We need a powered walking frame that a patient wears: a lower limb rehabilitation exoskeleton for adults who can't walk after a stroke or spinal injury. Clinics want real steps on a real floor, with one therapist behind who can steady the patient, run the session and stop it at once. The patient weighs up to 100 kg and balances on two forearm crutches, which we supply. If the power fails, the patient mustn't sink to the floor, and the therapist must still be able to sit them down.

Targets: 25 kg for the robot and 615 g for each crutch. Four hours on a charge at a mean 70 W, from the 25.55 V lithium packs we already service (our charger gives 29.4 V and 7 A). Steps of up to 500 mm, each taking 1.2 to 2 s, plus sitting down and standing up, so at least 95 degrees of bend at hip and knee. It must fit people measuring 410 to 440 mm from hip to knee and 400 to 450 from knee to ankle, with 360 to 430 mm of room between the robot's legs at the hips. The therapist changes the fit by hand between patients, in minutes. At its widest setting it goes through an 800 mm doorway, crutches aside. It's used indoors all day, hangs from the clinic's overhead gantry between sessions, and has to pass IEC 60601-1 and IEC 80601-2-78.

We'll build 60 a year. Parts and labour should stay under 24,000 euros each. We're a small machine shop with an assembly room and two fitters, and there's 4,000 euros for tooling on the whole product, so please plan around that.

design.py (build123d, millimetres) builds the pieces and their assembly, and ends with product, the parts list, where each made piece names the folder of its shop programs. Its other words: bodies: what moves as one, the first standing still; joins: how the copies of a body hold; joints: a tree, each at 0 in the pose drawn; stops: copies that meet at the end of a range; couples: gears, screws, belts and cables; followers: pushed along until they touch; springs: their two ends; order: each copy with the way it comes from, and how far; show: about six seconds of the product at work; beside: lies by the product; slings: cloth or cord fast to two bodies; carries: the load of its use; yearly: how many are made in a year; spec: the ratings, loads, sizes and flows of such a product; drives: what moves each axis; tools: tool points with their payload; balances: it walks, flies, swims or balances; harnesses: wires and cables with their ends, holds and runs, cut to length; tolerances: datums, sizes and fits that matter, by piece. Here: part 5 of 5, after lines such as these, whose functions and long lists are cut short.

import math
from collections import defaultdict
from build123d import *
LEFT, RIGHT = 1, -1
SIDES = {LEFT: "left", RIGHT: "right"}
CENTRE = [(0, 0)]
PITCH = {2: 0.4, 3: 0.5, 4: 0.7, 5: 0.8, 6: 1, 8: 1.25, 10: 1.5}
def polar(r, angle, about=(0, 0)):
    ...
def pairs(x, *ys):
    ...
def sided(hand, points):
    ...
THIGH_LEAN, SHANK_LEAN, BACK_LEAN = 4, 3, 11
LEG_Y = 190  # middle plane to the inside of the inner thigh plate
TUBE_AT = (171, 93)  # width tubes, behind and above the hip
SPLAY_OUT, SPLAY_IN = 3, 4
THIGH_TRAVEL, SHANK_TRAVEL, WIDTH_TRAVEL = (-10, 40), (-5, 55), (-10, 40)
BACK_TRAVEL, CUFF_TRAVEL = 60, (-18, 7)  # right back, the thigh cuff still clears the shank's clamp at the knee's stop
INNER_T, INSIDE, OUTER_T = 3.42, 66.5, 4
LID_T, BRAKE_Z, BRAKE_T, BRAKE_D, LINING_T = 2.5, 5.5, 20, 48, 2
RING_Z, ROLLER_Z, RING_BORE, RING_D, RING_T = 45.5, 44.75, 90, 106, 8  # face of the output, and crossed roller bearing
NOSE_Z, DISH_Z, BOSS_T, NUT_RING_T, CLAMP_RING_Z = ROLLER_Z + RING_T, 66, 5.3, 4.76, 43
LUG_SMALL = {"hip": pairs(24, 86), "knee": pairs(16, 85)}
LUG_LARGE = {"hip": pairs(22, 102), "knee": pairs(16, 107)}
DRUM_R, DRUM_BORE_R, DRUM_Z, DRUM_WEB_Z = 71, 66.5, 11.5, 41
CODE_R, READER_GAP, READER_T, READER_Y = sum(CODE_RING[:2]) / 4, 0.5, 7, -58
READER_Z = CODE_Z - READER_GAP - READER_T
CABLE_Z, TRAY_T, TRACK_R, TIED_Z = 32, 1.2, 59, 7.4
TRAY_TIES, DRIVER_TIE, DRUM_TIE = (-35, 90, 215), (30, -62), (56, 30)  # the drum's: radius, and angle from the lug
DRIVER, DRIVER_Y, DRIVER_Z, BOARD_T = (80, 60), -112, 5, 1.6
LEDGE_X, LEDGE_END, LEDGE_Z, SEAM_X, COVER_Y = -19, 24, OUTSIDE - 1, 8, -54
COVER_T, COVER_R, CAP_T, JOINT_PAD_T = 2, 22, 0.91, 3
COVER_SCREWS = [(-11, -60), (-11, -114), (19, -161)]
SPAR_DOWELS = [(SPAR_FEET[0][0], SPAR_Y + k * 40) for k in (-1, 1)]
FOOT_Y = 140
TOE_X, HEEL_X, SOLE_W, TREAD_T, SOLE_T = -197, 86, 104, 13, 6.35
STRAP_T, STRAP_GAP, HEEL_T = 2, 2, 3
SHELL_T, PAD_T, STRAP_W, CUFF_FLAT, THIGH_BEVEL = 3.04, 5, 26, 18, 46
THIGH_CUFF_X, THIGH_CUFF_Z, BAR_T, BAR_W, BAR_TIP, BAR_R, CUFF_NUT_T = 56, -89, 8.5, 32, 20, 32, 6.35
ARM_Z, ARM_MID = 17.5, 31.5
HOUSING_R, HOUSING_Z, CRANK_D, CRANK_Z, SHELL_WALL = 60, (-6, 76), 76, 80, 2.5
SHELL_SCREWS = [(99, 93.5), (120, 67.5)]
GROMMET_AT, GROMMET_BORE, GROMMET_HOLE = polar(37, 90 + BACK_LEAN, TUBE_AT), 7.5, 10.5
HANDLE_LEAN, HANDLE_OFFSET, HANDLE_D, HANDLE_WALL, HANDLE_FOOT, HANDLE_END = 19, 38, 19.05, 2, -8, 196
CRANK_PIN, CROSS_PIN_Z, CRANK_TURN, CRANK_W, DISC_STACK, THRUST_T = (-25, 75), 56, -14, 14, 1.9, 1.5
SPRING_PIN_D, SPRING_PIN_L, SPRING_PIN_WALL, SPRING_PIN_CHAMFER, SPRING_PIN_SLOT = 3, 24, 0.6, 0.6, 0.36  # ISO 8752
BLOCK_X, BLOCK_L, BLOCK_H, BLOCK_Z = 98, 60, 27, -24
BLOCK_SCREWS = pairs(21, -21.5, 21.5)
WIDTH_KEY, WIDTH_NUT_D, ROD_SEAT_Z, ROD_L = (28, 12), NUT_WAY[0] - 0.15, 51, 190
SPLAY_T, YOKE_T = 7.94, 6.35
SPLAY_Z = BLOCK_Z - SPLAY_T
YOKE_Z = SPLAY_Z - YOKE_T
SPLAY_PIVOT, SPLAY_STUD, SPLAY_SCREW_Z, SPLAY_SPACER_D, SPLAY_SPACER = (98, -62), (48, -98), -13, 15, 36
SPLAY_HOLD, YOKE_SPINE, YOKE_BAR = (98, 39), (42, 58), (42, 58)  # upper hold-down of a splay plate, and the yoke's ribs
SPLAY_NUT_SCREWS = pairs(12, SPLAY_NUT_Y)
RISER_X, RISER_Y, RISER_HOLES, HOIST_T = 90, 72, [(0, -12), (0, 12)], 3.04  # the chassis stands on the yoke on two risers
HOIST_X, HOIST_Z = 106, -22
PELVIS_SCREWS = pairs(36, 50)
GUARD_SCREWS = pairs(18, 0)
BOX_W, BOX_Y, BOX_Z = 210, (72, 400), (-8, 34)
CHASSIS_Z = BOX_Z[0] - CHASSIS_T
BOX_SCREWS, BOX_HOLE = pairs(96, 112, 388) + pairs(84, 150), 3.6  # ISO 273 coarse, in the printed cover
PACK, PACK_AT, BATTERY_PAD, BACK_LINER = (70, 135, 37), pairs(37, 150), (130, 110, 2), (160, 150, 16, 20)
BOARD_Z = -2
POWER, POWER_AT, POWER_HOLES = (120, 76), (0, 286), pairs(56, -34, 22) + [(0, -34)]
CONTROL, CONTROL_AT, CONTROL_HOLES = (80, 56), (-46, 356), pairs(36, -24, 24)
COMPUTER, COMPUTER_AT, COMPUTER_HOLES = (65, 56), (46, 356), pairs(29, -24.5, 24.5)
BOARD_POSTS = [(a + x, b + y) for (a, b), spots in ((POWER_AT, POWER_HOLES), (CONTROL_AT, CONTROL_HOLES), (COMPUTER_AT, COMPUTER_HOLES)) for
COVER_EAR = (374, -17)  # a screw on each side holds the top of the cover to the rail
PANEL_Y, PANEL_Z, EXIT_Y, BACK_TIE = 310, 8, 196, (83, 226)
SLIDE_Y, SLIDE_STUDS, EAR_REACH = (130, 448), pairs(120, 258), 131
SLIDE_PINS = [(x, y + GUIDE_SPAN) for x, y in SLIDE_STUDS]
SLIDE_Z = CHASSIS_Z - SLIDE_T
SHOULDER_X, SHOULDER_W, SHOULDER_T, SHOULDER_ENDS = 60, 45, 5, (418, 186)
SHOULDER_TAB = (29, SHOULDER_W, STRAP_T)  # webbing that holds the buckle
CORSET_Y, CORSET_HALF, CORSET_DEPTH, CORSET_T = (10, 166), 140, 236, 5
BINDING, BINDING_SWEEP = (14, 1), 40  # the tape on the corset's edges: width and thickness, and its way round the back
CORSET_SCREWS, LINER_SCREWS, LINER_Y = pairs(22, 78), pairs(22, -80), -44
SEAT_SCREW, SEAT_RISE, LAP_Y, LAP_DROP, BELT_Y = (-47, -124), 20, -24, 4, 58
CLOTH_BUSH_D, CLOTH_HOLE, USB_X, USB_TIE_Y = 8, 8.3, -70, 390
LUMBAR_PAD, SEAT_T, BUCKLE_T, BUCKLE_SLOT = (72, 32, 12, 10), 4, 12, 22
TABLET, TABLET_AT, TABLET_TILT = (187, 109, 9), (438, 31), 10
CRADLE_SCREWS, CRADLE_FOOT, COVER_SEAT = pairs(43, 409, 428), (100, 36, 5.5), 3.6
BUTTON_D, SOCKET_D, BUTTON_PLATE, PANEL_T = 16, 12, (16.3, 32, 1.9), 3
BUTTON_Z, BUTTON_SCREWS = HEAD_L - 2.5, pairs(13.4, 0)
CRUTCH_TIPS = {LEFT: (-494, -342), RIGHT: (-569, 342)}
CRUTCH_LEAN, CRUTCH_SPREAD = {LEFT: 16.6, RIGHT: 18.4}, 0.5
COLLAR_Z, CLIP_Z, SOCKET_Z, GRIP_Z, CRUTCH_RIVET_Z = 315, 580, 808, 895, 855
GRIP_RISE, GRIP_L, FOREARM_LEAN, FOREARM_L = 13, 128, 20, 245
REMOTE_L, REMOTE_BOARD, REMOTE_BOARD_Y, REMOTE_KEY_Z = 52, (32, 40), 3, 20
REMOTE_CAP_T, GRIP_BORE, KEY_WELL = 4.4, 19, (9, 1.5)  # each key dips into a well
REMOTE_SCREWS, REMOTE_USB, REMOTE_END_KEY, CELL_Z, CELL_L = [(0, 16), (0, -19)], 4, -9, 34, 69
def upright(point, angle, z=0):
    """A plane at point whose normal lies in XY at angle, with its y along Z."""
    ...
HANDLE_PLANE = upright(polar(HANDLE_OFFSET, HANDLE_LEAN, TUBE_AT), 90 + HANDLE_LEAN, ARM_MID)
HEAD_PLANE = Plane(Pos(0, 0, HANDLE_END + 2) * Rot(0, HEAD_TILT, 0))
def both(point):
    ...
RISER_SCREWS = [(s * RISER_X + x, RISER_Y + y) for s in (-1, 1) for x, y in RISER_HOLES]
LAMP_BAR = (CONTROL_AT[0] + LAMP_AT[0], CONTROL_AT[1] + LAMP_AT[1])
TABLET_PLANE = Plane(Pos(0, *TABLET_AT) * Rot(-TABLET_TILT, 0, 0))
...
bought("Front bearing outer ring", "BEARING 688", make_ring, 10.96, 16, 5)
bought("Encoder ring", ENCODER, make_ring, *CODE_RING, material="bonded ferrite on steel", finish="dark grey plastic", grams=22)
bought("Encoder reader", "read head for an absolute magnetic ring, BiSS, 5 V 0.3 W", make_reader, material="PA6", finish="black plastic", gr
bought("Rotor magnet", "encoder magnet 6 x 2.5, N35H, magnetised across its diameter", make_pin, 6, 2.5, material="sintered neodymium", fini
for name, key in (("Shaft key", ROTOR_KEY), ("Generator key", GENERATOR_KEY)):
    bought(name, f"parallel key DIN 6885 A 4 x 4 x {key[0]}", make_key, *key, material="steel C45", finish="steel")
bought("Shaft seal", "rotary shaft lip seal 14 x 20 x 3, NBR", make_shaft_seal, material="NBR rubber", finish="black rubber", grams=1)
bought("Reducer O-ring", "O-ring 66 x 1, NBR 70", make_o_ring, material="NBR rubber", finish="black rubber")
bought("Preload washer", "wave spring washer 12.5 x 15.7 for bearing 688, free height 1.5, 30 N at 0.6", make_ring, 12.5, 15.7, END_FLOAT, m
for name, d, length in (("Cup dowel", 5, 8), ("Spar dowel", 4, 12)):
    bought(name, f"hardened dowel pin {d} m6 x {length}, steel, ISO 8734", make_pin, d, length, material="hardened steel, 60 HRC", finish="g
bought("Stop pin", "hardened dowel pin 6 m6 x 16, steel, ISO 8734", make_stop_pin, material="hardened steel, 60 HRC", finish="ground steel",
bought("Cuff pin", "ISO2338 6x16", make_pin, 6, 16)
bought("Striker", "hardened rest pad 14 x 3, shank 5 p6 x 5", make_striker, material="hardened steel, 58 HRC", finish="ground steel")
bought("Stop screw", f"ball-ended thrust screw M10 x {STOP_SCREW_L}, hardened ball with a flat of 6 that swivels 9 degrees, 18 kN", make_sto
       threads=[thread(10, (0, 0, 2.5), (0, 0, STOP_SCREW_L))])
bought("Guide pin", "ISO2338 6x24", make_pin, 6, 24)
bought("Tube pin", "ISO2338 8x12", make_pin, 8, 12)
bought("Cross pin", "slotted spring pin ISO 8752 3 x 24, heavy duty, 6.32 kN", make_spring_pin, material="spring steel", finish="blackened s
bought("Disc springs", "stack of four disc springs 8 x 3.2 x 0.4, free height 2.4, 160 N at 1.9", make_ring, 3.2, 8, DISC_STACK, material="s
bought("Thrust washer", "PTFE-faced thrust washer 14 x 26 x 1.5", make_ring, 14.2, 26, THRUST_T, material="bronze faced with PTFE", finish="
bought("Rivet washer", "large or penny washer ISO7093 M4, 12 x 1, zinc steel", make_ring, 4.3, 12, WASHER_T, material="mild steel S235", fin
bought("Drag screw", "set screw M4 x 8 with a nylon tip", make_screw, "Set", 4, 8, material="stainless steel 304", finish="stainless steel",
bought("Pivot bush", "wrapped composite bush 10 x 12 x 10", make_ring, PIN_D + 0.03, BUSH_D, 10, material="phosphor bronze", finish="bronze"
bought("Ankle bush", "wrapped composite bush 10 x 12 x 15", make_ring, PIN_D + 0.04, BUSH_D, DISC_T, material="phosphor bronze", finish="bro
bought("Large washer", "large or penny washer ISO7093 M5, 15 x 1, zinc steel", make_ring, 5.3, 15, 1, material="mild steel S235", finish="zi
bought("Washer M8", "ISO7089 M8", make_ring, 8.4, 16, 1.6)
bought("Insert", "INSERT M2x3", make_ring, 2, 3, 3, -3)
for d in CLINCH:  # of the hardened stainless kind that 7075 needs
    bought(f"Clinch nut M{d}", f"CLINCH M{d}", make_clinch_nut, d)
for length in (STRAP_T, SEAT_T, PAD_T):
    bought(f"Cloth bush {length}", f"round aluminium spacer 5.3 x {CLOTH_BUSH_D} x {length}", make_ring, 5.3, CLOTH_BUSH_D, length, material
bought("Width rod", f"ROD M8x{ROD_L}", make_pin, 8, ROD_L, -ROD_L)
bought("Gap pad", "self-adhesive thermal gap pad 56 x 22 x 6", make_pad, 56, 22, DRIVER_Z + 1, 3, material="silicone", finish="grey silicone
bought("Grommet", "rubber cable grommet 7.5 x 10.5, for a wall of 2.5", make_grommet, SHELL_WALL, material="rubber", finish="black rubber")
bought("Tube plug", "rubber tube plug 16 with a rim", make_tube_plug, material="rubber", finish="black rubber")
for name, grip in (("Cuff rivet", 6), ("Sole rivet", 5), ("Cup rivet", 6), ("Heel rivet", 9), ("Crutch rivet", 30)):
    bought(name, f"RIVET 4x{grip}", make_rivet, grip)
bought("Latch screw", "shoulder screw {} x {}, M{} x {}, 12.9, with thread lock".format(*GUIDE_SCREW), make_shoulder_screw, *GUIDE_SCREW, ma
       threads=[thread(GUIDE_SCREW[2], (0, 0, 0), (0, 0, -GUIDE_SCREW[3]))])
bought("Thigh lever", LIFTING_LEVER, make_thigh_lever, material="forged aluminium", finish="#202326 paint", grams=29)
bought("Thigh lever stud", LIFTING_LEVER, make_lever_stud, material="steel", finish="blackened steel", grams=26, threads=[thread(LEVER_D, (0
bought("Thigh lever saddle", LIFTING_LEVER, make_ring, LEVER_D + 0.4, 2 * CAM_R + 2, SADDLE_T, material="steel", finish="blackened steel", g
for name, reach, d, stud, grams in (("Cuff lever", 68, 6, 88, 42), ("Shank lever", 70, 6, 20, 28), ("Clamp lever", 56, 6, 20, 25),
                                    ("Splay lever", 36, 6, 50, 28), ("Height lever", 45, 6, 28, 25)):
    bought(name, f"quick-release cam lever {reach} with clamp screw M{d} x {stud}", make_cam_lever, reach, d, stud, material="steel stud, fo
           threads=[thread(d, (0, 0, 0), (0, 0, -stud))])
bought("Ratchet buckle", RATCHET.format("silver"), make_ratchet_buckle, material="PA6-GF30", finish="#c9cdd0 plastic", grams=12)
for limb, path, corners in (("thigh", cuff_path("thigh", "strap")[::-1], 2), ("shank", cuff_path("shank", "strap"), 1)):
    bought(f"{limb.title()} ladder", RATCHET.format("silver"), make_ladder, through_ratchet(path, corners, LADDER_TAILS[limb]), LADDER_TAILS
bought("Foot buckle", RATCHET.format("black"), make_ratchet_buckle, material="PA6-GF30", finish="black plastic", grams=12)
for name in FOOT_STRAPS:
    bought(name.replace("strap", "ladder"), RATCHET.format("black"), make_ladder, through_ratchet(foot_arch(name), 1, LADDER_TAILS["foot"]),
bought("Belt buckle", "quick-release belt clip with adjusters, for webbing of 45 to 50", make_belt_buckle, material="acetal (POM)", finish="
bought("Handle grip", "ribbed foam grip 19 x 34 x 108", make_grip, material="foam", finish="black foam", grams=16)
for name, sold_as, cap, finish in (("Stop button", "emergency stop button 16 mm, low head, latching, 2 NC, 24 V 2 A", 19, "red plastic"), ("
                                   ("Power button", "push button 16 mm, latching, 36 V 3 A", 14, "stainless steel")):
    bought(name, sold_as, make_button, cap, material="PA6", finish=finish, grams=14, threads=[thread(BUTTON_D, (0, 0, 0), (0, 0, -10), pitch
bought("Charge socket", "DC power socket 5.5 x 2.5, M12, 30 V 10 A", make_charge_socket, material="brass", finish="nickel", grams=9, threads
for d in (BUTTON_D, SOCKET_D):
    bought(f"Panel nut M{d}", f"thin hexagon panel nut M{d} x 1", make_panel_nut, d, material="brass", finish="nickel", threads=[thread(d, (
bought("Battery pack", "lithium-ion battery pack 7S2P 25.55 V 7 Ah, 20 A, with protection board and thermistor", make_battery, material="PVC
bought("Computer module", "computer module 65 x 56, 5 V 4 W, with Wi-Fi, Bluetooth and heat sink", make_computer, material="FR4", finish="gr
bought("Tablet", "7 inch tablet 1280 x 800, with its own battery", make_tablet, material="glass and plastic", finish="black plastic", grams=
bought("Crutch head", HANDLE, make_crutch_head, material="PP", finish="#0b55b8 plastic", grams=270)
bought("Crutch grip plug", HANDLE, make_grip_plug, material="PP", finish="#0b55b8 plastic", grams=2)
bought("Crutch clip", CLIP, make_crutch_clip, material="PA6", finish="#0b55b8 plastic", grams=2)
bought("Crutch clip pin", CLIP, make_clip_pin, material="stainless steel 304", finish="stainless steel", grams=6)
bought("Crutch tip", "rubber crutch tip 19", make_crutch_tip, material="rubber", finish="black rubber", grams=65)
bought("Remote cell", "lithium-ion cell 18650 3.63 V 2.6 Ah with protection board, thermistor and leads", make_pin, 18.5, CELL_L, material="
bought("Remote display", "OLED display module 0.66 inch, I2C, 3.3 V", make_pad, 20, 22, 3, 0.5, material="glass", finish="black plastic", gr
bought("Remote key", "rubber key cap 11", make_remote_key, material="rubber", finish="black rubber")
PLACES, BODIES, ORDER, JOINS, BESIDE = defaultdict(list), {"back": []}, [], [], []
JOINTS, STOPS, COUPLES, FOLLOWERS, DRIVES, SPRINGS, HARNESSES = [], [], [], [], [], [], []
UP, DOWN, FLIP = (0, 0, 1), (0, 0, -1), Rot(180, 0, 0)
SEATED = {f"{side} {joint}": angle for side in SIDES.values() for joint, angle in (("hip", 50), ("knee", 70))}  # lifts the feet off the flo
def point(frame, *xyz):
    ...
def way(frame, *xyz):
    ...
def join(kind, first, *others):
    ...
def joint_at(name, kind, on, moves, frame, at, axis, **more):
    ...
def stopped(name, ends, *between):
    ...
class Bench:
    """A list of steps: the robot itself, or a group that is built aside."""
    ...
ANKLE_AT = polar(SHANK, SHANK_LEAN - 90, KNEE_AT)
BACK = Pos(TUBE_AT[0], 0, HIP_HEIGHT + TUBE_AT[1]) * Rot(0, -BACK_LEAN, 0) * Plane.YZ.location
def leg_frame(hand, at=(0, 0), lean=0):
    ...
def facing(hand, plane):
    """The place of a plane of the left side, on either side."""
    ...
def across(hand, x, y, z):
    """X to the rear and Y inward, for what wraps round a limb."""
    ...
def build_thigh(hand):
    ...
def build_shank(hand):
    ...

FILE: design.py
def build_arm(robot, hand):
    """Splay plate, width tube with its screw and crank, pelvic arm and handle."""
    side = SIDES[hand]
    splay, body, screw, crank = (f"{side} {name}" for name in ("splay plate", "arm", "width screw", "crank"))
    hip, seat = leg_frame(hand), BACK * Pos(-hand * BLOCK_X, 0, 0)
    swing = Bench(splay)
    guide = swing.put("Tube block", splay, seat)
    plate = swing.put(f"Splay plate {side}", splay, BACK, DOWN)
    swing.screws("Flat", 6, 16, splay, seat, BLOCK_SCREWS, SPLAY_Z, True)
    robot.take(swing, BACK, (-hand, 0, 0), 130)
    pivot, hold, stud = sided(-hand, [SPLAY_PIVOT, SPLAY_HOLD, SPLAY_STUD])
    robot.several("Splay bush", "back", BACK, [pivot, hold], SPLAY_Z)
    robot.screws("Button", 6, 16, "back", BACK, [pivot, hold], SPLAY_Z + 10)
    robot.several("Splay spacer", "back", BACK, [stud], BLOCK_Z)
    joint_at(f"{side} splay", "hinge", "back", splay, BACK, (*pivot, SPLAY_Z + SPLAY_T / 2), (0, 0, -hand), range=[-SPLAY_IN, SPLAY_OUT], holds_by=["Yoke-1", plate])
    FOLLOWERS.append({"joint": f"{side} splay", "between": [plate, "Splay handle-1"], "pushed": True})

    bench, axis = Bench(body), leg_frame(hand, TUBE_AT, BACK_LEAN)
    parts = {"arm": bench.put(f"Pelvic arm {side}", body, hip), "frame": hip}
    dial = leg_frame(hand, TUBE_AT, CRANK_TURN) * Rot(0, 0, 90 - 90 * hand)
    spindle = bench.put("Width spindle", screw, dial, DOWN)
    rod = bench.put("Width rod", screw, dial * Pos(0, 0, ROD_SEAT_Z - 3), DOWN)
    join("glue", rod, spindle)
    bench.put("Thrust washer", body, dial * Pos(0, 0, RING_Z))
    cap = bench.put("Crank cap", screw, dial)
    lever = bench.put("Crank", crank, dial)
    washer = bench.put("Disc springs", screw, dial * Plane.XZ.location * Pos(*CRANK_PIN, CRANK_W / 2), (0, 1, 0))
    pins = bench.several("Cross pin", screw, dial * Plane.XZ.location, [(0, CROSS_PIN_Z), CRANK_PIN], SPRING_PIN_L / 2)
    join("press", cap, *pins)
    rearward = axis * Rot(0, 0, -90 * hand)
    tube = bench.put("Width tube", body, rearward, DOWN, 220)
    join("glue", tube, parts["arm"])
    for s in (-1, 1):
        join("press", bench.several("Tube pin", body, axis * Plane.XZ.location, [(0, ARM_MID - 2)], s * 14, s < 0)[0], parts["arm"])
    bar = parts["handle"] = hip * facing(hand, HANDLE_PLANE)
    handle = bench.put("Handle tube", body, bar)
    grip = bench.put("Handle grip", body, bar, UP, 140)
    head = bench.put("Handle head", body, bar)
    join("glue", handle, parts["arm"], grip, head)
    switch, face = Bench(f"{side} button"), bar * HEAD_PLANE.offset(BUTTON_Z - BUTTON_PLATE[2]).location
    switch.put("Button plate", body, face)
    parts["button"] = switch.put("Stop button" if hand == RIGHT else "Step button", body, face * Pos(0, 0, BUTTON_PLATE[2]))
    switch.put(f"Panel nut M{BUTTON_D}", body, face, DOWN)
    bench.take(switch, face)
    bench.screws("Tapping", 2.2, 9.5, body, face, BUTTON_SCREWS, BUTTON_PLATE[2])
    shell = bench.put(f"Inner housing {side}", body, hip, DOWN, 220)
    bench.screws("Cap", 4, 12, body, hip, sided(hand, SHELL_SCREWS), ARM_Z - 4, True, 220)
    parts["grommet"] = bench.put("Grommet", body, hip * Pos(*sided(hand, [GROMMET_AT])[0], HOUSING_Z[0]), DOWN, 180)
    join("snap", parts["grommet"], shell)
    nut = bench.put("Width nut", splay, rearward * Pos(0, 0, BLOCK_X - LEG_Y), DOWN)
    robot.take(bench, hip, UP, 140)
    key = robot.put("Width key", splay, seat)
    robot.put("Clamp lever", splay, seat * Pos(0, 0, BLOCK_H) * Rot(0, 0, -90))
    lead = PITCH[8] / 360
    joint_at(f"{side} width", "slide", splay, body, axis, (0, 0, BLOCK_X - LEG_Y), UP, range=WIDTH_TRAVEL, holds_by=[guide, tube])
    joint_at(f"{side} width crank", "hinge", body, screw, axis, (0, 0, 43), UP, range=[end / lead for end in WIDTH_TRAVEL])
    joint_at(f"{side} crank fold", "hinge", screw, crank, dial, (CRANK_PIN[0], 0, CRANK_PIN[1]), (0, -1, 0), range=[0, 90], holds_by=[washer, lever])
    stopped(f"{side} width", WIDTH_TRAVEL, key, tube)
    stopped(f"{side} crank fold", [0, 90], lever, cap)
    COUPLES.append({"follows": f"{side} width", "drive": f"{side} width crank", "ratio": lead, "between": [nut, rod]})
    return parts

def build_electronics(robot):
    box, z0 = Bench("back unit"), BOX_Z[0]
    chassis = box.put("Chassis", "back", BACK)
    join("press", chassis, *box.several("Guide pin", "back", BACK, SLIDE_PINS, SLIDE_Z - CUFF_NUT_T + 0.5))
    box.put("Back tray", "back", BACK)
    for piece, d, turn in (("Power button", BUTTON_D, 180), ("Charge socket", SOCKET_D, 0)):
        face = BACK * upright(polar(BOX_W / 2, turn, (0, PANEL_Y)), turn, PANEL_Z).location
        box.put(piece, "back", face)
        box.put(f"Panel nut M{d}", "back", face * Pos(0, 0, -PANEL_T), DOWN, 22)
    box.together([(piece, "back", BACK * Pos(*at, BOARD_Z)) for piece, at in (("Power board", POWER_AT), ("Controller board", CONTROL_AT), ("Computer module", COMPUTER_AT))])
    box.screws("Cap", 3, 12, "back", BACK, BOARD_POSTS, BOARD_Z + BOARD_T)
    box.several("Battery pack", "back", BACK, PACK_AT, z0 + TRAY_T)
    robot.take(box, BACK, (0, 1, 0), 220)
    robot.screws("Button", 6, 30, "back", BACK, RISER_SCREWS, z0)


def build_covers(robot):
    lid = Bench("back cover")
    cover = lid.put("Back cover", "back", BACK)
    join("glue", cover, lid.put("Battery pad", "back", BACK * Pos(0, PACK_AT[0][1], BOX_Z[1] - SHELL_WALL - BATTERY_PAD[2]), DOWN), lid.put("Light guide", "back", BACK * Pos(*LAMP_BAR) * Rot(90, 0, 0), (0, 1, 0)))
    robot.take(lid, BACK)
    robot.screws("Cap", 3, 8, "back", BACK, BOX_SCREWS, BOX_Z[0] + COVER_SEAT)
    for s in (-1, 1):
        robot.screws("Button", 3, 8, "back", BACK * Plane.YZ.location, [COVER_EAR], s * (BOX_W / 2 + PANEL_T), s < 0, 30)
    cradle = robot.put("Tablet cradle", "back", BACK)
    robot.screws("Button", 4, 10, "back", BACK, CRADLE_SCREWS, BOX_Z[0] + CRADLE_FOOT[2])
    join("snap", robot.put("Tablet", "back", BACK * TABLET_PLANE.location), cradle)
    hump = Bench("pelvis cover")
    hump.put("Pelvis cover", "back", BACK)
    hump.put("Rear guard", "back", BACK)
    hump.screws("Tapping", 2.9, 9.5, "back", BACK, GUARD_SCREWS, BOX_Z[1] - SHELL_WALL, True)
    robot.take(hump, BACK, UP, 110)
    robot.screws("Cap", 4, 12, "back", BACK, PELVIS_SCREWS, BLOCK_Z + 4, travel=150)
    robot.together([("Splay lever", "back", BACK * Pos(x, y, BLOCK_Z + SPLAY_SPACER) * Rot(0, 0, -90 + math.copysign(45, x))) for x, y in both(SPLAY_STUD)])


def screw_cloth(bench, body, frame, points, face, bush, length):
    """Each screw is tightened on a bush, so that it stays tight when the cloth settles."""
    bench.several(f"Cloth bush {bush}", body, frame, points, face, True, 60)
    bench.several("Large washer", body, frame, points, face - bush, True, 60)
    bench.screws("Button", 5, length, body, frame, points, face - bush - 1, True, 60)


def build_textiles(robot):
    upper = Bench("back slide")
    slide = upper.put("Back slide", "back slide", BACK)
    join("glue", upper.put("Back liner", "back slide", BACK * Pos(0, 326, SLIDE_Z) * FLIP), slide)
    chest = upright([(a + b) / 2 for a, b in zip(*CHEST)], 180 + CHEST_SLOPE).offset(SHOULDER_T / 2).location
    for x in (-SHOULDER_X, SHOULDER_X):
        frame, harness = BACK * Plane((x, 0, SLIDE_Z), x_dir=UP, z_dir=(-1, 0, 0)).location, Bench(f"{SIDES[LEFT if x < 0 else RIGHT]} shoulder")
        buckle = harness.put("Belt buckle", "back slide", frame * chest * Pos(0, 0, STRAP_T))
        join("clamp", buckle, harness.threaded("Shoulder webbing", "back slide", frame))
        tab = harness.put("Shoulder tab", "back slide", frame * chest * Pos(-(SHOULDER_TAB[0] + STRAP_GAP) / 2, 0), DOWN)
        join("sew", tab, buckle, harness.put("Shoulder strap", "back slide", frame))
        upper.take(harness, frame, (-1, 0, 0))
    for y, bush, length in zip(SHOULDER_ENDS, (SHOULDER_T, STRAP_T), (10, 8)):
        screw_cloth(upper, "back slide", BACK, pairs(SHOULDER_X, y), SLIDE_Z, bush, length)
    robot.take(upper, BACK, DOWN)
    robot.together([("Cuff nut", "back", BACK * Pos(x, y, SLIDE_Z - CUFF_NUT_T) * Rot(0, 0, 90)) for x, y in SLIDE_STUDS], DOWN)
    levers = robot.together([("Height lever", "back", BACK * Pos(x, y, BOX_Z[0]) * Rot(0, 0, -90)) for x, y in SLIDE_STUDS])
    joint_at("back height", "slide", "back", "back slide", BACK, (0, SLIDE_STUDS[0][1], CHASSIS_Z), (0, 1, 0), range=[0, BACK_TRAVEL], holds_by=["Chassis-1", slide])
    stopped("back height", [0], "Guide pin-1", slide)
    stopped("back height", [BACK_TRAVEL], levers[0], slide)

    waist = lambda y: BACK * Plane((0, y, YOKE_Z), x_dir=UP, z_dir=(0, 1, 0)).location
    wrap = Bench("corset")
    corset = wrap.put("Corset", "back", waist(sum(CORSET_Y) / 2))
    for y in (CORSET_Y[0] + BINDING[0] / 2, CORSET_Y[1] - BINDING[0] / 2):
        join("sew", corset, *[wrap.put("Corset binding", "back", waist(y) * over, (0, -1, 0)) for over in (Pos(), FLIP)])
    robot.take(wrap, waist(0), (-1, 0, 0), 260)
    screw_cloth(robot, "back", BACK, CORSET_SCREWS, YOKE_Z, CORSET_T, 12)
    liner = robot.put("Pelvis liner", "back", waist(LINER_Y), (-1, 0, 0), 300)
    screw_cloth(robot, "back", BACK, LINER_SCREWS, YOKE_Z, PAD_T, 12)
    for cloth, screws in ((corset, CORSET_SCREWS), (liner, LINER_SCREWS)):
        join("glue", robot.put("Lumbar pad", "back", BACK * Pos(0, screws[0][1], YOKE_Z - PAD_T) * FLIP, travel=60), cloth)
    belt, frame = Bench("waist belt"), waist(BELT_Y)
    buckle = belt.put("Belt buckle", "back", frame * upright((BELT_PATH[1][0] - STRAP_T / 2, 0), 180).location)
    halves = belt.threaded("Waist strap", "back", frame * FLIP), belt.put("Waist belt", "back", frame)
    join("clamp", buckle, halves[0])
    join("sew", buckle, halves[1])
    join("sew", corset, *halves)
    robot.take(belt, frame, (-1, 0, 0), 240)
    for s, half in zip((1, -1), halves):
        join("sew", half, robot.put("Belt keeper", "back", frame * upright((WAIST[0][0] - KEEPER[0] / 2, s * (CORSET_HALF + STRAP_T)), s * 90).location, UP, 20))
    lap = waist(LAP_Y) * Pos(-88, 0, 0) * Rot(0, -LAP_DROP, 0) * Pos(88, 0, 0)
    belt = Bench("lap belt")
    buckle = belt.put("Belt buckle", "back", lap * upright((LAP_PATH[1][0] - STRAP_T / 2, 0), 180).location)
    halves = belt.threaded("Lap strap", "back", lap * FLIP), belt.put("Lap belt", "back", lap)
    join("clamp", buckle, halves[0])
    join("sew", buckle, halves[1])
    join("sew", liner, *halves)
    robot.take(belt, lap, (-1, 0, 0), 240)
    # One hand holds the buckle by the tail while the other draws the strap through the adjuster
    join("sew", halves[1], robot.put("Belt tail", "back", lap * upright((LAP_PATH[1][0] + STRAP_T / 2, -8), 0, (BELT_W - TAIL_L) / 2).location, UP, 40))
    robot.put("Seat band", "left thigh", leg_frame(LEFT, lean=THIGH_LEAN) * across(LEFT, *SEAT_SCREW, -LEG_Y) * Rot(0, -SEAT_RISE, 0), (1, 0, -0.5), 260)
    for hand, side in SIDES.items():
        screw_cloth(robot, f"{side} thigh", leg_frame(hand, lean=THIGH_LEAN), sided(hand, [SEAT_SCREW]), -INNER_T, SEAT_T, 12)


def build_crutch(robot, hand):
    lean = math.radians(math.hypot(CRUTCH_LEAN[hand], CRUTCH_SPREAD))
    frame = Pos(*CRUTCH_TIPS[hand], 10 * math.sin(lean) - 0.6 * math.cos(lean)) * Rot(-hand * CRUTCH_SPREAD, CRUTCH_LEAN[hand], 0)
    bench, start = Bench(f"{SIDES[hand]} crutch"), len(BODIES["back"])
    head = bench.put("Crutch head", "back", frame)
    upper = bench.put("Crutch upper tube", "back", frame, DOWN)
    join("stake", *bench.several("Crutch rivet", "back", frame * Plane.XZ.location, [(0, CRUTCH_RIVET_Z)], 15), head, upper)
    join("glue", bench.put("Crutch collar", "back", frame, DOWN), upper)
    lower = bench.put("Crutch lower tube", "back", frame, DOWN, 360)
    clip, pin = bench.together([("Crutch clip", "back", frame), ("Crutch clip pin", "back", frame)], (1, 0, 0))
    join("snap", clip, upper)
    join("press", pin, clip)
    join("snap", pin, lower)
    join("press", bench.put("Crutch tip", "back", frame, DOWN), lower)
    end = frame * GRIP_PLANE.offset(GRIP_L).location
    if hand == RIGHT:
        bench.put("Remote cell", "back", frame * GRIP_PLANE.offset(CELL_Z).location, UP, 110)
        shell = bench.put("Remote shell", "back", end)
        join("press", shell, head)
        bench.put("Remote board", "back", end * Pos(0, REMOTE_BOARD_Y, REMOTE_L - REMOTE_BOARD[1] / 2) * Rot(-90, 0, 0), (0, -1, 0))
        join("glue", shell, bench.put("Remote display", "back", end * Pos(0, 22, 29) * Rot(-90, 0, 0)),
             *[bench.put("Remote key", "back", end * upright(polar(21.5, turn, (0, REMOTE_BOARD_Y + 3)), turn, REMOTE_KEY_Z).location) for turn in (0, 180)])
        cap = bench.put("Remote cap", "back", end)
        bench.screws("Tapping", 2.2, 9.5, "back", end, REMOTE_SCREWS, REMOTE_L + 2)
        join("glue", bench.put("Remote key", "back", end * Pos(REMOTE_END_KEY, REMOTE_BOARD_Y + 3, REMOTE_L + REMOTE_CAP_T)), cap)
    else:
        join("press", bench.put("Crutch grip plug", "back", end), head)
    robot.take(bench, Pos(), (0, -hand, 0), 120)
    BESIDE.extend(copy for copy in BODIES["back"][start:] if copy.startswith("Crutch"))  # the remote goes with its crutch
    return end


def build_robot():
    robot, legs = Bench(), {}
    robot.put("Yoke", "back", BACK)
    robot.put("Splay nut", "back", BACK)
    robot.screws("Flat", 5, 16, "back", BACK, SPLAY_NUT_SCREWS, YOKE_Z, True)
    spindle = BACK * upright((0, SPLAY_PIVOT[1]), 90, SPLAY_SCREW_Z).location
    robot.put("Splay handle", "splay handle", spindle, DOWN)
    turns = lambda angle: round((SPLAY_PIVOT[0] - 6) * math.tan(math.radians(angle)) / PITCH[10] * 360)
    joint_at("splay handle", "screw", "back", "splay handle", spindle, (0, 0, 28), UP, pitch=PITCH[10], range=[-turns(SPLAY_OUT), turns(SPLAY_IN)], after=SEATED)
    arms = {hand: build_arm(robot, hand) for hand in SIDES}
    build_electronics(robot)
    for hand, side in SIDES.items():
        thigh, top, low, (bar, pin, stud) = build_thigh(hand)
        robot.take(thigh, top["out"], (0, -1, 0), 200)
        robot.screws("Flat", 4, 30, f"{side} arm", top["out"], LUG_SMALL["hip"], DISH_Z)
        top["bolted"] = robot.screws("Cap", 8, 25, f"{side} arm", top["out"], LUG_LARGE["hip"], RING_Z - 13, True)[0]
        robot.put(f"Outer housing {side}", f"{side} arm", leg_frame(hand))
        robot.screws("Cap", 4, 12, f"{side} arm", leg_frame(hand), sided(hand, SHELL_SCREWS), RING_Z + 4)
        for joint, body, half in (("Hip", f"{side} thigh", top), ("Knee", f"{side} lower thigh", low)):
            robot.put(f"{joint} rear cover {side}", body, half["frame"])
            robot.screws("Button", 3, 5, body, half["frame"], sided(half["hand"], COVER_SCREWS), LEDGE_Z + COVER_T)
        lever = robot.put("Cuff lever", f"{side} lower thigh", low["frame"] * Pos(*stud, LEDGE_Z) * Rot(0, 0, -90))
        joint_at(f"{side} cuff depth", "slide", f"{side} lower thigh", f"{side} thigh cuff", low["frame"], (*stud, -INNER_T), (-hand, 0, 0), range=CUFF_TRAVEL, holds_by=[low["plate"], bar])
        stopped(f"{side} cuff depth", CUFF_TRAVEL[:1], lever, bar)
        stopped(f"{side} cuff depth", CUFF_TRAVEL[1:], pin, bar)
        robot.take(build_shank(hand), low["out"], (0, 1, 0))
        robot.screws("Flat", 4, 30, f"{side} shank", low["out"], LUG_SMALL["knee"], DISH_Z)
        robot.several("Washer M8", f"{side} shank", low["out"], LUG_LARGE["knee"], DISH_Z)
        robot.screws("Button", 8, 35, f"{side} shank", low["out"], LUG_LARGE["knee"], DISH_Z + 1.6)
        legs[hand] = arms[hand], top, low
    build_covers(robot)
    for turn in (0, 180):
        face = BACK * upright(polar(HOIST_X, turn, (0, RISER_Y)), turn, HOIST_Z).location * Rot(0, 0, turn - 90)
        robot.put("Hoist tab", "back", face, travel=40)
        robot.several("Washer M8", "back", face, CENTRE, HOIST_T, travel=40)
        robot.screws("Button", 8, 20, "back", face, CENTRE, HOIST_T + 1.6, travel=40)
    build_textiles(robot)
    return legs, {hand: build_crutch(robot, hand) for hand in SIDES}


LEGS, CRUTCHES = build_robot()


# Electrics
# VBAT    25.55 V from two packs, each behind a blade fuse of 20 A and a link that passes current only outward: "Pack A", "Pack B". The controller
#         reads each pack's voltage and thermistor ("Pack watch"), closes the fuller pack's link for the braking current, and the other within 0.3 V.
# CHARGE  29.4 V and 7 A through "Charger", a switch that only the running controller closes, and diodes to each pack. It holds DRIVES off by itself.
# DRIVES  VBAT behind two switches in series, one for each closed contact of the stop button. Each leg has a blade fuse of 20 A, which bears 40 A
#         for about a second, and two wires and contacts for each pole: "arm", "hip", "thigh". A joint takes 10.5 A at rated torque and full speed.
# BRAKES  VBAT behind the power button, a fuse of 1.5 A and both contacts of the stop button, on a wire of its own that no motor can feed back into.
# +5V     2 A behind the power button, for controller and computer: "Controller", "Computer". USB5V, 2 A, charges the tablet: "Tablet".
# Each driver makes its own 12, 5 and 3.3 V. Its bridge feeds the motor through "motor": at 0.09 N m per ampere and three quarters of
# that through the reducer, 12 A give the rated torque and 25 A the peak. Its low-side switch lifts the brake (0.28 A) through "brake" and then
# holds it at half the voltage. It reads "rotor sensor" by SPI and "output encoder" by BiSS. Commands come by CAN, beside the supply.
# The stop button opens the brake coils' circuit and cuts the drives; the brakes then hold 144 N m at each joint. The step button is a controller input.
# Without power, each joint is freed by its own release lever for as long as it's held; let go, the brake holds again.
# The remote has its own 3.63 V cell ("Remote cell", "Remote display") and talks by Bluetooth.

PLUS, MINUS = ("AWG18 silicone red", 9), ("AWG18 silicone black", 9)
BUS = [*[("GND", *MINUS)] * 2, ("CANL", "AWG26 silicone green", 0.05), ("CANH", "AWG26 silicone yellow", 0.05), *[("+24V", *PLUS)] * 2, ("BRAKES", "AWG26 silicone orange", 0.6)]
COLOURS = ("red", "black", "yellow", "green", "blue", "white", "orange", "violet")


def socket(board, ref, **more):
    return {"board": board, "ref": ref, **more}


def lead(copy, frame, at, out, pitch, by="lead", row=(1, 0, 0)):
    return {"on": copy, "by": by, "at": point(frame, *at), "out": way(frame, *out), "row": way(frame, *row), "pitch": pitch}


def route(frame, *spots, hand=1):
    return [point(frame, hand * x, y, z) for x, y, z in spots]


def signals(nets, size, amps=0.1):
    return [(net, f"{size} {colour}", amps) for net, colour in zip(nets.split(), COLOURS)]


def link(name, after, start, length, via, end, wires, cover=None, pins=None):
    """A harness of one run, wired pin to pin."""
    run = ["a", length, *via, "b"]
    pins = pins or [(k, k) for k in range(1, len(wires) + 1)]
    HARNESSES.append({"name": name, "after": after, "ends": {"a": start, "b": end}, "runs": [{"via": run, "cover": cover} if cover else run],
                      "wires": [[net, f"a.{a}", f"b.{b}", size, amps] for (net, size, amps), (a, b) in zip(wires, pins)]})


def wire_drive(name, parts):
    frame, driver, after = parts["frame"], parts["driver"], parts["last"]
    link(f"{name} motor", after, lead(parts["stator"], frame, (0, -40.3, 6.5), (0, -1, 0), 2.2), 100, route(frame, (0, -54, 5.5), (0, -72, 5), (0, -79, 13), (0, -78, 32), (0, -84, 43), (0, -92, 40)),
         socket(driver, "J3", fitted_in_place=True), signals("U V W", "AWG16 PTFE", 12), pins=[(1, 1), (2, 4), (3, 2)])
    link(f"{name} brake", after, lead(parts["brake"], frame, (5.3, -21.5, BRAKE_Z), (0, -0.6, -1), 1), 100,
         route(frame, (5.3, -30, 1.6), (5.3, -43, 1.6), (5.5, -53, 2.6), (6, -65, 3), (12, -75, 4), (22, -79, 14), (25, -82, 23)), socket(driver, "J6"), signals("BRAKES BRAKE", "AWG26 PTFE", 0.28))
    link(f"{name} rotor sensor", after, socket(parts["sensor"], "J1", after=parts["sensor"]), 95,
         route(frame, (-2, -31, 1.7), (-4.5, -43, 1.7), (-5.3, -53, 2.8), (-6, -65, 3), (-11, -75, 4), (-17, -79, 13), (-19, -82, 22)), socket(driver, "J4"), signals("+3V3 GND SCK MISO MOSI CS", "AWG30 PTFE", 0.02))
    link(f"{name} output encoder", after, lead(parts["reader"], frame, (2, READER_Y, READER_Z), DOWN, 0.8), 80,
         route(frame, (3, -59, 14), (4.5, -64, 7), (6, -74, 6.5), (12, -78, 14), (16, -81, 22)), socket(driver, "J5"), signals("+5V GND MA SLO", "AWG30 PTFE", 0.06))


def wire_leg(hand):
    side, (arm, top, low) = SIDES[hand], LEGS[hand]
    hip, pelvis, right = top["frame"], arm["frame"], hand == RIGHT
    near, far = ("J1", "J2") if right else ("J2", "J1")
    track = lambda angle, z, r=TRACK_R: (*polar(r, angle), z)
    tie = lambda angle: {"tie": top["tray"], "at": route(hip, track(angle, TIED_Z), hand=hand)[0], "along": way(hip, *polar(1, 90 + hand * angle), 0)}
    button = [("STOP_IN", 1), ("STOP_A", 2), ("STOP_A", 3), ("BRAKES", 4)] if right else [("STEP", 1), ("GND", 2)]
    inline = lambda s, other: {**lead(arm["arm"], pelvis, (hand * 106, 79.6, 32), (hand * s, 0.2 * s, 0), 4.2, "Mini-Fit 2x4", UP), "mates": f"{side} {other}.pair", "after": top["bolted"], "fitted_in_place": True}
    HARNESSES.append({
        "name": f"{side} arm", "after": "@back unit",
        "ends": {"power": socket("Power board-1", "J4" if right else "J3", out=way(BACK, -hand, 0, 0), fitted_in_place=True), "pair": inline(1, "hip"),
                 "input": socket("Power board-1", "J7" if right else "J8", fitted_in_place=True), "button": lead(arm["button"], arm["handle"] * HEAD_PLANE.location, (0, 0, BUTTON_Z - 20), DOWN, 1.5)},
        "holds": {"back": {"tie": "Back tray-1", "at": point(BACK, -hand * BACK_TIE[0], BACK_TIE[1], BOX_Z[0] + TIED_Z), "along": way(BACK, 0, -1, 0)},
                  "housing": {"by": arm["grommet"], "at": route(pelvis, (*GROMMET_AT, HOUSING_Z[0] + SHELL_WALL / 2), hand=hand)[0], "along": way(pelvis, *UP)}},
        "runs": [["power", 60, *route(BACK, (81, 264, 4), (84, 248, 1), hand=-hand), "back"],
                 ["input", 105, *route(BACK, (56, 283, 19), (76, 283, 16), (86, 262, 9), hand=-hand), "back"],
                 {"via": ["back", 265, *route(BACK, (88, 205, -1), (104, 196, -1), (122, 178, 0), (128, 110, 0), (140, 52, 0), (164, 37, 0), hand=-hand), "housing"], "cover": "braid"},
                 {"via": ["housing", 350, *route(pelvis, (*polar(37, 80, TUBE_AT), 8), (*polar(38, 30, TUBE_AT), 9), (*polar(46, -15, TUBE_AT), 14), hand=hand),
                          *route(arm["handle"], (0, 0, -26), (0, 0, 0), (0, 0, HANDLE_END - 10)), "button"], "cover": "sleeve"},
                 {"via": ["housing", 95, *route(pelvis, (156, 120, 9), (142, 102, 11), (136, 86, 19), (128, 84, 30), hand=hand), "pair"], "cover": "braid"}],
        "wires": [[net.replace("+", f"{side.upper()}>+"), f"power.{k}", f"pair.{k}", size, amps] for k, (net, size, amps) in enumerate(BUS, 1)]
        + [[net, f"input.{pin}", f"button.{pin}", f"AWG26 silicone {colour}", 1.2 if right else 0.01] for (net, pin), colour in zip(button, COLOURS[4:])]})
    HARNESSES.append({
        "name": f"{side} hip", "after": top["driver"],
        "ends": {"pair": inline(-1, "arm"), "driver": socket(top["driver"], near, fitted_in_place=True)},
        "holds": {"drum": {"by": top["grommet"], "at": point(top["out"], 0, DRUM_BORE_R + 0.75, CABLE_Z), "along": way(top["out"], 0, -1, 0), "after": top["last"]},
                  "web": {"tie": top["drum"], "at": route(top["out"], track(90 + DRUM_TIE[1], DRUM_WEB_Z + TRAY_T - TIED_Z, DRUM_TIE[0]), hand=hand)[0], "along": way(top["out"], *polar(-hand, hand * DRUM_TIE[1]), 0), "after": top["grommet"]},
                  "loop": tie(TRAY_TIES[1]), "tray": tie(TRAY_TIES[0]), "edge": {"tie": top["tray"], "at": route(hip, (*DRIVER_TIE, TIED_Z), hand=hand)[0], "along": way(hip, 0, -1, 0)}},
        "runs": [{"via": ["pair", 56, point(top["out"], 0, 100, CABLE_Z), "drum"], "cover": "braid"},
                 ["drum", 39, *route(top["out"], track(99, CABLE_Z + 2, 57), hand=hand), "web",
                  157, *route(hip, track(95, 35, 55), track(114, 35, 55), track(132, 35, 55), track(148, 21, 56), track(132, 6, 57), track(109, 6, 58), hand=hand), "loop",
                  132, *route(hip, *[track(angle, TIED_Z) for angle in (60, 30, 0)], hand=hand), "tray",
                  35, *route(hip, (35, -48, 6), hand=hand), "edge", 120, *route(hip, (30, -71, TIED_Z), (34, -79, 15), (34, -94, 32), (24, -116, 47), (12, -131, 44), hand=hand), "driver"]],
        "wires": [[net, f"pair.{k}", f"driver.{k}", size, amps] for k, (net, size, amps) in enumerate(BUS, 1)]})
    link(f"{side} thigh", low["spacer"], socket(top["driver"], far), 250, route(hip, (-6, -142, 46), (14, -168, 50), (30, -192, 32), (22, -210, 14), (-16, -226, 18), (-12, -252, 36), (5, -270, 46), hand=hand),
         socket(low["driver"], far), BUS, "twisted")
    wire_drive(f"{side} hip", top)
    wire_drive(f"{side} knee", low)


def wire_back():
    power, control, after, panel = "Power board-1", "Controller board-1", "Battery pack-2", BOX_W / 2
    for k, ((x, y), pack) in enumerate(zip(PACK_AT, "AB"), 1):
        link(f"Pack {pack}", after, lead(f"Battery pack-{k}", BACK, (1.5 * x, y + PACK[1] / 2, 20), (0, 1, 0), 3), 82, route(BACK, (50, 232, 20), (36, 231, 18), (22, 227, 8), hand=2 * k - 3),
             socket(power, f"J{k}", out=way(BACK, 0, -1, 0), keyed="label"),
             [*[("GND", *MINUS)] * 2, ("GND", "AWG24 silicone blue", 0.01), *[(f"PACK_{pack}", *PLUS)] * 2, (f"NTC_{pack}", "AWG24 silicone white", 0.01)])
    link("Charger", after, lead("Charge socket-1", BACK, (panel - 16, PANEL_Y, PANEL_Z), (-1, 0, 0), 5, "solder", (0, 1, 0)), 65, route(BACK, (70, 306, 14), (52, 297, 26)), socket(power, "J5"), signals("CHARGE GND", "AWG18 silicone", 7))
    link("Power button", after, lead("Power button-1", BACK, (20 - panel, PANEL_Y, PANEL_Z), (1, 0, 0), 5, "solder", (0, 1, 0)), 55, route(BACK, (-68, 306, 12), (-51, 298, 19)), socket(power, "J6"),
         signals("FUSED ON", "AWG24 silicone", 1.8), pins=[(1, 1), (2, 3)])
    supply = [(net, f"AWG26 silicone {colour}", 0.5) for net, colour in (("+5V", "red"), ("+5V", "red"), ("GND", "black"), ("GND", "black"))]
    link("Controller", after, socket(power, "J9"), 105, route(BACK, (-24, 311, 21), (-10, 321, 24), (3, 331, 21)), socket(control, "J1"), supply + signals("- - CANH CANL ENABLE STEP PLUGGED ALLOW", "AWG26 silicone", 0.05)[2:])
    link("Pack watch", after, socket(power, "J11"), 60, route(BACK, (-48, 321, 17), (-64, 335, 17)), socket(control, "J3"), signals("VOLTS_A VOLTS_B NTC_A NTC_B LINK_A LINK_B", "AWG28 silicone", 0.01))
    link("Computer", after, socket(control, "J2"), 60, route(BACK, (-14, 356, 20), (12, 356, 19)), lead("Computer module-1", BACK * Pos(*COMPUTER_AT, BOARD_Z), (-27.5, 0, 6), UP, 1.25, "JST GH 6", (0, 1, 0)),
         supply + signals("- - TX RX", "AWG26 silicone", 0.01)[2:])
    HARNESSES.append({"name": "Tablet", "after": after, "ends": {"a": socket(power, "J10"), "b": lead("Tablet-1", BACK * TABLET_PLANE.location, (-TABLET[0] / 2, 0, TABLET[2] / 2), (-1, 0, 0), 0.5, "USB-C", (0, 1, 0))},
                      "holds": {"tie": {"tie": "Back tray-1", "at": point(BACK, USB_X, USB_TIE_Y, 5), "along": way(BACK, 0, 1, 0)}},
                      "runs": [["a", 130, *route(BACK, (-6, 326, 22), (-18, 346, 14), (-48, 350, 12), (-68, 366, 9)), "tie", 130, *route(BACK, (USB_X, 404, 5), (-92, 418, 12), (-128, 418, 26), (-132, 437, 35)), "b"]],
                      "cables": [{"kind": "USB cable", "d": 2.8, "from": "a", "to": "b", "amps": 1}]})


def wire_remote():
    end, board = CRUTCHES[RIGHT], "Remote board-1"
    link("Remote cell", "Remote shell-1", lead("Remote cell-1", end, (0, 0, CELL_Z + CELL_L - GRIP_L), UP, 1.5), 85, route(end, (0, 0, -9), (0, -3, 0), (0, -9, 8), (0, -16, 20), (0, -6, 20), (0, 0, 8)), socket(board, "BT1"), signals("CELL GND NTC", "AWG28 silicone", 0.3))
    link("Remote display", board, lead("Remote display-1", end, (-4, 22, 26), (0, -1, 0), 1), 65, route(end, (2, 16, 22), (11, 14, 28), (6, 12, 40), (-6, 9, 46)), socket(board, "J2"), signals("+3V3 GND SCL SDA", "AWG30 silicone", 0.02))


for hand in SIDES:
    wire_leg(hand)
wire_back()
wire_remote()

def copies(name):
    maker, sizes = MAKERS[name]
    piece = maker(*sizes)
    return [place * piece for place in PLACES[name]]


def stride(swing, stance):
    """One step: the swinging leg lifts, reaches forward and lands, while the other passes back under the body."""
    poses = [((30, 62, 6), (-2, 4, 4), 0.7), ((32, 14, 4), (-12, 4, 12), 0.5), ((22, 4, -10), (-15, 16, 6), 0.4)]
    return [{"move": {f"{side} {joint}": angle for side, angles in ((swing, a), (stance, b)) for joint, angle in zip(("hip", "knee", "ankle"), angles)}, "seconds": seconds} for a, b, seconds in poses]


def posture(side, hip, knee, seconds):
    """One leg set while the other stands straight."""
    return {"move": {f"{leg} {joint}": angle * (leg == side) for leg in SIDES.values() for joint, angle in (("hip", hip), ("knee", knee), ("ankle", 0))}, "seconds": seconds}


if __name__ == "__main__":
    assembly = Compound(children=[
        *copies("Yoke"),  # Yoke
        *copies("Splay nut"),  # Splay nut
        *copies("Flat screw M5x16"),  # Flat screw M5x16
        *copies("Splay handle"),  # Splay handle
        *copies("Tube block"),  # Tube block
        *copies("Splay plate left"),  # Splay plate left
        *copies("Flat screw M6x16"),  # Flat screw M6x16
        *copies("Splay bush"),  # Splay bush
        *copies("Button screw M6x16"),  # Button screw M6x16
        *copies("Splay spacer"),  # Splay spacer
        *copies("Pelvic arm left"),  # Pelvic arm left
        *copies("Width spindle"),  # Width spindle
        *copies("Width rod"),  # Width rod
        *copies("Thrust washer"),  # Thrust washer
        *copies("Crank cap"),  # Crank cap
        *copies("Crank"),  # Crank
        *copies("Disc springs"),  # Disc springs
        *copies("Cross pin"),  # Cross pin
        *copies("Width tube"),  # Width tube
        *copies("Tube pin"),  # Tube pin
        *copies("Handle tube"),  # Handle tube
        *copies("Handle grip"),  # Handle grip
        *copies("Handle head"),  # Handle head
        *copies("Button plate"),  # Button plate
        *copies("Step button"),  # Step button
        *copies("Panel nut M16"),  # Panel nut M16
        *copies("Tapping screw 2.2x9.5"),  # Tapping screw 2.2x9.5
        *copies("Inner housing left"),  # Inner housing left
        *copies("Cap screw M4x12"),  # Cap screw M4x12
        *copies("Grommet"),  # Grommet
        *copies("Width nut"),  # Width nut
        *copies("Width key"),  # Width key
        *copies("Clamp lever"),  # Clamp lever
        *copies("Splay plate right"),  # Splay plate right
        *copies("Pelvic arm right"),  # Pelvic arm right
        *copies("Stop button"),  # Stop button
        *copies("Inner housing right"),  # Inner housing right
        *copies("Chassis"),  # Chassis
        *copies("Guide pin"),  # Guide pin
        *copies("Back tray"),  # Back tray
        *copies("Power button"),  # Power button
        *copies("Charge socket"),  # Charge socket
        *copies("Panel nut M12"),  # Panel nut M12
        *copies("Power board"),  # Power board
        *copies("Controller board"),  # Controller board
        *copies("Computer module"),  # Computer module
        *copies("Cap screw M3x12"),  # Cap screw M3x12
        *copies("Battery pack"),  # Battery pack
        *copies("Button screw M6x30"),  # Button screw M6x30
        *copies("Motor housing"),  # Motor housing
        *copies("Circular spline"),  # Circular spline
        *copies("Output bearing inner ring"),  # Output bearing inner ring
        *copies("Output bearing outer ring"),  # Output bearing outer ring
        *copies("Nose ring"),  # Nose ring
        *copies("Flat screw M4x12"),  # Flat screw M4x12
        *copies("Stop pin"),  # Stop pin
        *copies("Hip output dish"),  # Hip output dish
        *copies("Pivot bush"),  # Pivot bush
        *copies("Preload washer"),  # Preload washer
        *copies("Cup dowel"),  # Cup dowel
        *copies("Flexspline"),  # Flexspline
        *copies("Nut ring"),  # Nut ring
        *copies("Clamp ring"),  # Clamp ring
        *copies("Cap screw M3x8"),  # Cap screw M3x8
        *copies("Rotor shaft"),  # Rotor shaft
        *copies("Rotor magnet"),  # Rotor magnet
        *copies("Generator key"),  # Generator key
        *copies("Wave generator"),  # Wave generator
        *copies("Set screw M4x6"),  # Set screw M4x6
        *copies("Front bearing inner ring"),  # Front bearing inner ring
        *copies("Front bearing outer ring"),  # Front bearing outer ring
        *copies("Seal plate"),  # Seal plate
        *copies("Shaft seal"),  # Shaft seal
        *copies("Reducer O-ring"),  # Reducer O-ring
        *copies("Flat screw M4x20"),  # Flat screw M4x20
        *copies("Shaft key"),  # Shaft key
        *copies("Adapter ring"),  # Adapter ring
        *copies("Motor stator"),  # Motor stator
        *copies("Set screw M3x8"),  # Set screw M3x8
        *copies("Rotor sleeve"),  # Rotor sleeve
        *copies("Motor rotor"),  # Motor rotor
        *copies("Motor lid"),  # Motor lid
        *copies("Rear bearing inner ring"),  # Rear bearing inner ring
        *copies("Rear bearing outer ring"),  # Rear bearing outer ring
        *copies("Bore snap ring"),  # Bore snap ring
        *copies("Brake body"),  # Brake body
        *copies("Brake disc"),  # Brake disc
        *copies("Brake cam"),  # Brake cam
        *copies("Flat screw M3x12"),  # Flat screw M3x12
        *copies("Shaft snap ring"),  # Shaft snap ring
        *copies("Sensor board"),  # Sensor board
        *copies("Cap screw M2x4"),  # Cap screw M2x4
        *copies("Hip drum"),  # Hip drum
        *copies("Cap screw M3x10"),  # Cap screw M3x10
        *copies("Encoder ring"),  # Encoder ring
        *copies("Insert"),  # Insert
        *copies("Hip rim band"),  # Hip rim band
        *copies("Band strip"),  # Band strip
        *copies("Flat screw M2x5"),  # Flat screw M2x5
        *copies("Inner plate A"),  # Inner plate A
        *copies("Clinch nut M5"),  # Clinch nut M5
        *copies("Driver tray"),  # Driver tray
        *copies("Encoder reader"),  # Encoder reader
        *copies("Gap pad"),  # Gap pad
        *copies("Driver board"),  # Driver board
        *copies("Thigh spar"),  # Thigh spar
        *copies("Hip fascia"),  # Hip fascia
        *copies("Tapping screw 2.9x16"),  # Tapping screw 2.9x16
        *copies("Thigh latch"),  # Thigh latch
        *copies("Latch spring"),  # Latch spring
        *copies("Latch screw"),  # Latch screw
        *copies("Spar dowel"),  # Spar dowel
        *copies("Release lever"),  # Release lever
        *copies("Button screw M3x5"),  # Button screw M3x5
        *copies("Joint pad"),  # Joint pad
        *copies("Knee output dish"),  # Knee output dish
        *copies("Knee drum"),  # Knee drum
        *copies("Knee rim band"),  # Knee rim band
        *copies("Inner plate B"),  # Inner plate B
        *copies("Gap sleeve left"),  # Gap sleeve left
        *copies("Knee fascia"),  # Knee fascia
        *copies("Cuff pin"),  # Cuff pin
        *copies("Thigh beam"),  # Thigh beam
        *copies("Cap screw M6x10"),  # Cap screw M6x10
        *copies("Thigh spacer"),  # Thigh spacer
        *copies("Pivot stub"),  # Pivot stub
        *copies("Knee outer plate left"),  # Knee outer plate left
        *copies("Large washer"),  # Large washer
        *copies("Button screw M5x10"),  # Button screw M5x10
        *copies("Joint cap"),  # Joint cap
        *copies("Button screw M3x4"),  # Button screw M3x4
        *copies("Hip outer plate left"),  # Hip outer plate left
        *copies("Clamp puck"),  # Clamp puck
        *copies("Thigh lever stud"),  # Thigh lever stud
        *copies("Thigh lever saddle"),  # Thigh lever saddle
        *copies("Thigh lever"),  # Thigh lever
        *copies("Cuff bar"),  # Cuff bar
        *copies("Thigh cuff shell"),  # Thigh cuff shell
        *copies("Button screw M5x12"),  # Button screw M5x12
        *copies("Thigh rear pad"),  # Thigh rear pad
        *copies("Thigh front pad"),  # Thigh front pad
        *copies("Thigh outer strap"),  # Thigh outer strap
        *copies("Thigh ladder"),  # Thigh ladder
        *copies("Ratchet buckle"),  # Ratchet buckle
        *copies("Rivet washer"),  # Rivet washer
        *copies("Cuff rivet"),  # Cuff rivet
        *copies("Cuff nut"),  # Cuff nut
        *copies("Flat screw M4x30"),  # Flat screw M4x30
        *copies("Cap screw M8x25"),  # Cap screw M8x25
        *copies("Outer housing left"),  # Outer housing left
        *copies("Hip rear cover left"),  # Hip rear cover left
        *copies("Knee rear cover left"),  # Knee rear cover left
        *copies("Cuff lever"),  # Cuff lever
        *copies("Shank column left"),  # Shank column left
        *copies("Nut plate"),  # Nut plate
        *copies("Shank slider left"),  # Shank slider left
        *copies("Ankle pin"),  # Ankle pin
        *copies("Ankle disc"),  # Ankle disc
        *copies("Striker"),  # Striker
        *copies("Ankle bush"),  # Ankle bush
        *copies("Ankle spring"),  # Ankle spring
        *copies("Spring slide"),  # Spring slide
        *copies("Ankle cheek left"),  # Ankle cheek left
        *copies("Button screw M3x10"),  # Button screw M3x10
        *copies("Stop screw"),  # Stop screw
        *copies("Stop knob"),  # Stop knob
        *copies("Drag screw"),  # Drag screw
        *copies("Ankle bracket"),  # Ankle bracket
        *copies("Flat screw M4x8"),  # Flat screw M4x8
        *copies("Shank latch"),  # Shank latch
        *copies("Shank lever"),  # Shank lever
        *copies("Column clamp"),  # Column clamp
        *copies("Cuff tube"),  # Cuff tube
        *copies("Tube clamp"),  # Tube clamp
        *copies("Shank cuff shell"),  # Shank cuff shell
        *copies("Shank rear pad"),  # Shank rear pad
        *copies("Shank front pad"),  # Shank front pad
        *copies("Shank strap"),  # Shank strap
        *copies("Shank ladder"),  # Shank ladder
        *copies("Tube plug"),  # Tube plug
        *copies("Foot plate"),  # Foot plate
        *copies("Stirrup left"),  # Stirrup left
        *copies("Flat screw M6x12"),  # Flat screw M6x12
        *copies("Insole"),  # Insole
        *copies("Strap loop"),  # Strap loop
        *copies("Button screw M3x8"),  # Button screw M3x8
        *copies("Toe strap"),  # Toe strap
        *copies("Toe ladder"),  # Toe ladder
        *copies("Foot buckle"),  # Foot buckle
        *copies("Sole rivet"),  # Sole rivet
        *copies("Instep strap"),  # Instep strap
        *copies("Instep ladder"),  # Instep ladder
        *copies("Heel loop"),  # Heel loop
        *copies("Heel cup"),  # Heel cup
        *copies("Cup rivet"),  # Cup rivet
        *copies("Ankle strap"),  # Ankle strap
        *copies("Ankle ladder"),  # Ankle ladder
        *copies("Heel rivet"),  # Heel rivet
        *copies("Tread"),  # Tread
        *copies("Cap screw M6x35"),  # Cap screw M6x35
        *copies("Cap screw M5x20"),  # Cap screw M5x20
        *copies("Washer M8"),  # Washer M8
        *copies("Button screw M8x35"),  # Button screw M8x35
        *copies("Gap sleeve right"),  # Gap sleeve right
        *copies("Knee outer plate right"),  # Knee outer plate right
        *copies("Hip outer plate right"),  # Hip outer plate right
        *copies("Outer housing right"),  # Outer housing right
        *copies("Hip rear cover right"),  # Hip rear cover right
        *copies("Knee rear cover right"),  # Knee rear cover right
        *copies("Shank column right"),  # Shank column right
        *copies("Shank slider right"),  # Shank slider right
        *copies("Ankle cheek right"),  # Ankle cheek right
        *copies("Stirrup right"),  # Stirrup right
        *copies("Back cover"),  # Back cover
        *copies("Battery pad"),  # Battery pad
        *copies("Light guide"),  # Light guide
        *copies("Tablet cradle"),  # Tablet cradle
        *copies("Button screw M4x10"),  # Button screw M4x10
        *copies("Tablet"),  # Tablet
        *copies("Pelvis cover"),  # Pelvis cover
        *copies("Rear guard"),  # Rear guard
        *copies("Tapping screw 2.9x9.5"),  # Tapping screw 2.9x9.5
        *copies("Splay lever"),  # Splay lever
        *copies("Hoist tab"),  # Hoist tab
        *copies("Button screw M8x20"),  # Button screw M8x20
        *copies("Back slide"),  # Back slide
        *copies("Back liner"),  # Back liner
        *copies("Belt buckle"),  # Belt buckle
        *copies("Shoulder webbing"),  # Shoulder webbing
        *copies("Shoulder tab"),  # Shoulder tab
        *copies("Shoulder strap"),  # Shoulder strap
        *copies("Cloth bush 5"),  # Cloth bush 5
        *copies("Cloth bush 2"),  # Cloth bush 2
        *copies("Button screw M5x8"),  # Button screw M5x8
        *copies("Height lever"),  # Height lever
        *copies("Corset"),  # Corset
        *copies("Corset binding"),  # Corset binding
        *copies("Pelvis liner"),  # Pelvis liner
        *copies("Lumbar pad"),  # Lumbar pad
        *copies("Waist strap"),  # Waist strap
        *copies("Waist belt"),  # Waist belt
        *copies("Belt keeper"),  # Belt keeper
        *copies("Lap strap"),  # Lap strap
        *copies("Lap belt"),  # Lap belt
        *copies("Belt tail"),  # Belt tail
        *copies("Seat band"),  # Seat band
        *copies("Cloth bush 4"),  # Cloth bush 4
        *copies("Crutch head"),  # Crutch head
        *copies("Crutch upper tube"),  # Crutch upper tube
        *copies("Crutch rivet"),  # Crutch rivet
        *copies("Crutch collar"),  # Crutch collar
        *copies("Crutch lower tube"),  # Crutch lower tube
        *copies("Crutch clip"),  # Crutch clip
        *copies("Crutch clip pin"),  # Crutch clip pin
        *copies("Crutch tip"),  # Crutch tip
        *copies("Crutch grip plug"),  # Crutch grip plug
        *copies("Remote cell"),  # Remote cell
        *copies("Remote shell"),  # Remote shell
        *copies("Remote board"),  # Remote board
        *copies("Remote display"),  # Remote display
        *copies("Remote key"),  # Remote key
        *copies("Remote cap"),  # Remote cap
    ])

product = {
    "name": "ExoAtlet II lower limb rehabilitation exoskeleton",
    "yearly": 60,
    "pieces": PIECES, "bodies": BODIES, "joins": JOINS, "joints": JOINTS, "stops": STOPS, "couples": COUPLES, "followers": FOLLOWERS,
    "springs": SPRINGS, "drives": DRIVES, "harnesses": HARNESSES, "order": ORDER,
    "tolerances": {name: {"features": [{"at": [x, y, z], "position": band} for x, y in sided(hand, SPAR_DOWELS)]}
                   for name, hand, z, band in (("Inner plate A", LEFT, -INNER_T / 2, 0.05), ("Inner plate B", RIGHT, -INNER_T / 2, 0.05), ("Thigh spar", LEFT, INNER_T, 0.03))},
    "slings": [["Seat band-1", "left thigh", "right thigh"]],
    "beside": BESIDE,
    "balances": True,  # it walks, but the wearer keeps the balance, on the crutches
    # The payload is the shank and foot of a patient of 100 kg, put at the sole though the cuffs share it
    "tools": [{"on": f"Foot plate-{k}", "at": [ANKLE_AT[0], -hand * FOOT_Y, TREAD_T + SOLE_T], "payload_kg": 6} for k, hand in enumerate(SIDES, 1)],
    "carries": [{"on": ["Insole-1", "Insole-2"], "newtons": 1000}],  # the standing patient
    "show": [*stride("left", "right"), *stride("right", "left"), *stride("left", "right"), posture("right", 66, 95, 1.1), posture("right", 0, 0, 1)],
    "spec": {"grams": 25000 + 2 * 615, "volts": 25.55, "watts": 70, "run_hours": 4,  # robot and two crutches
             "loads": [{"joint": "left ankle", "newton_metres": 130}, {"joint": "left knee", "newton_metres": 137}]},  # the patient on the ball of one foot; a drive's peak
}
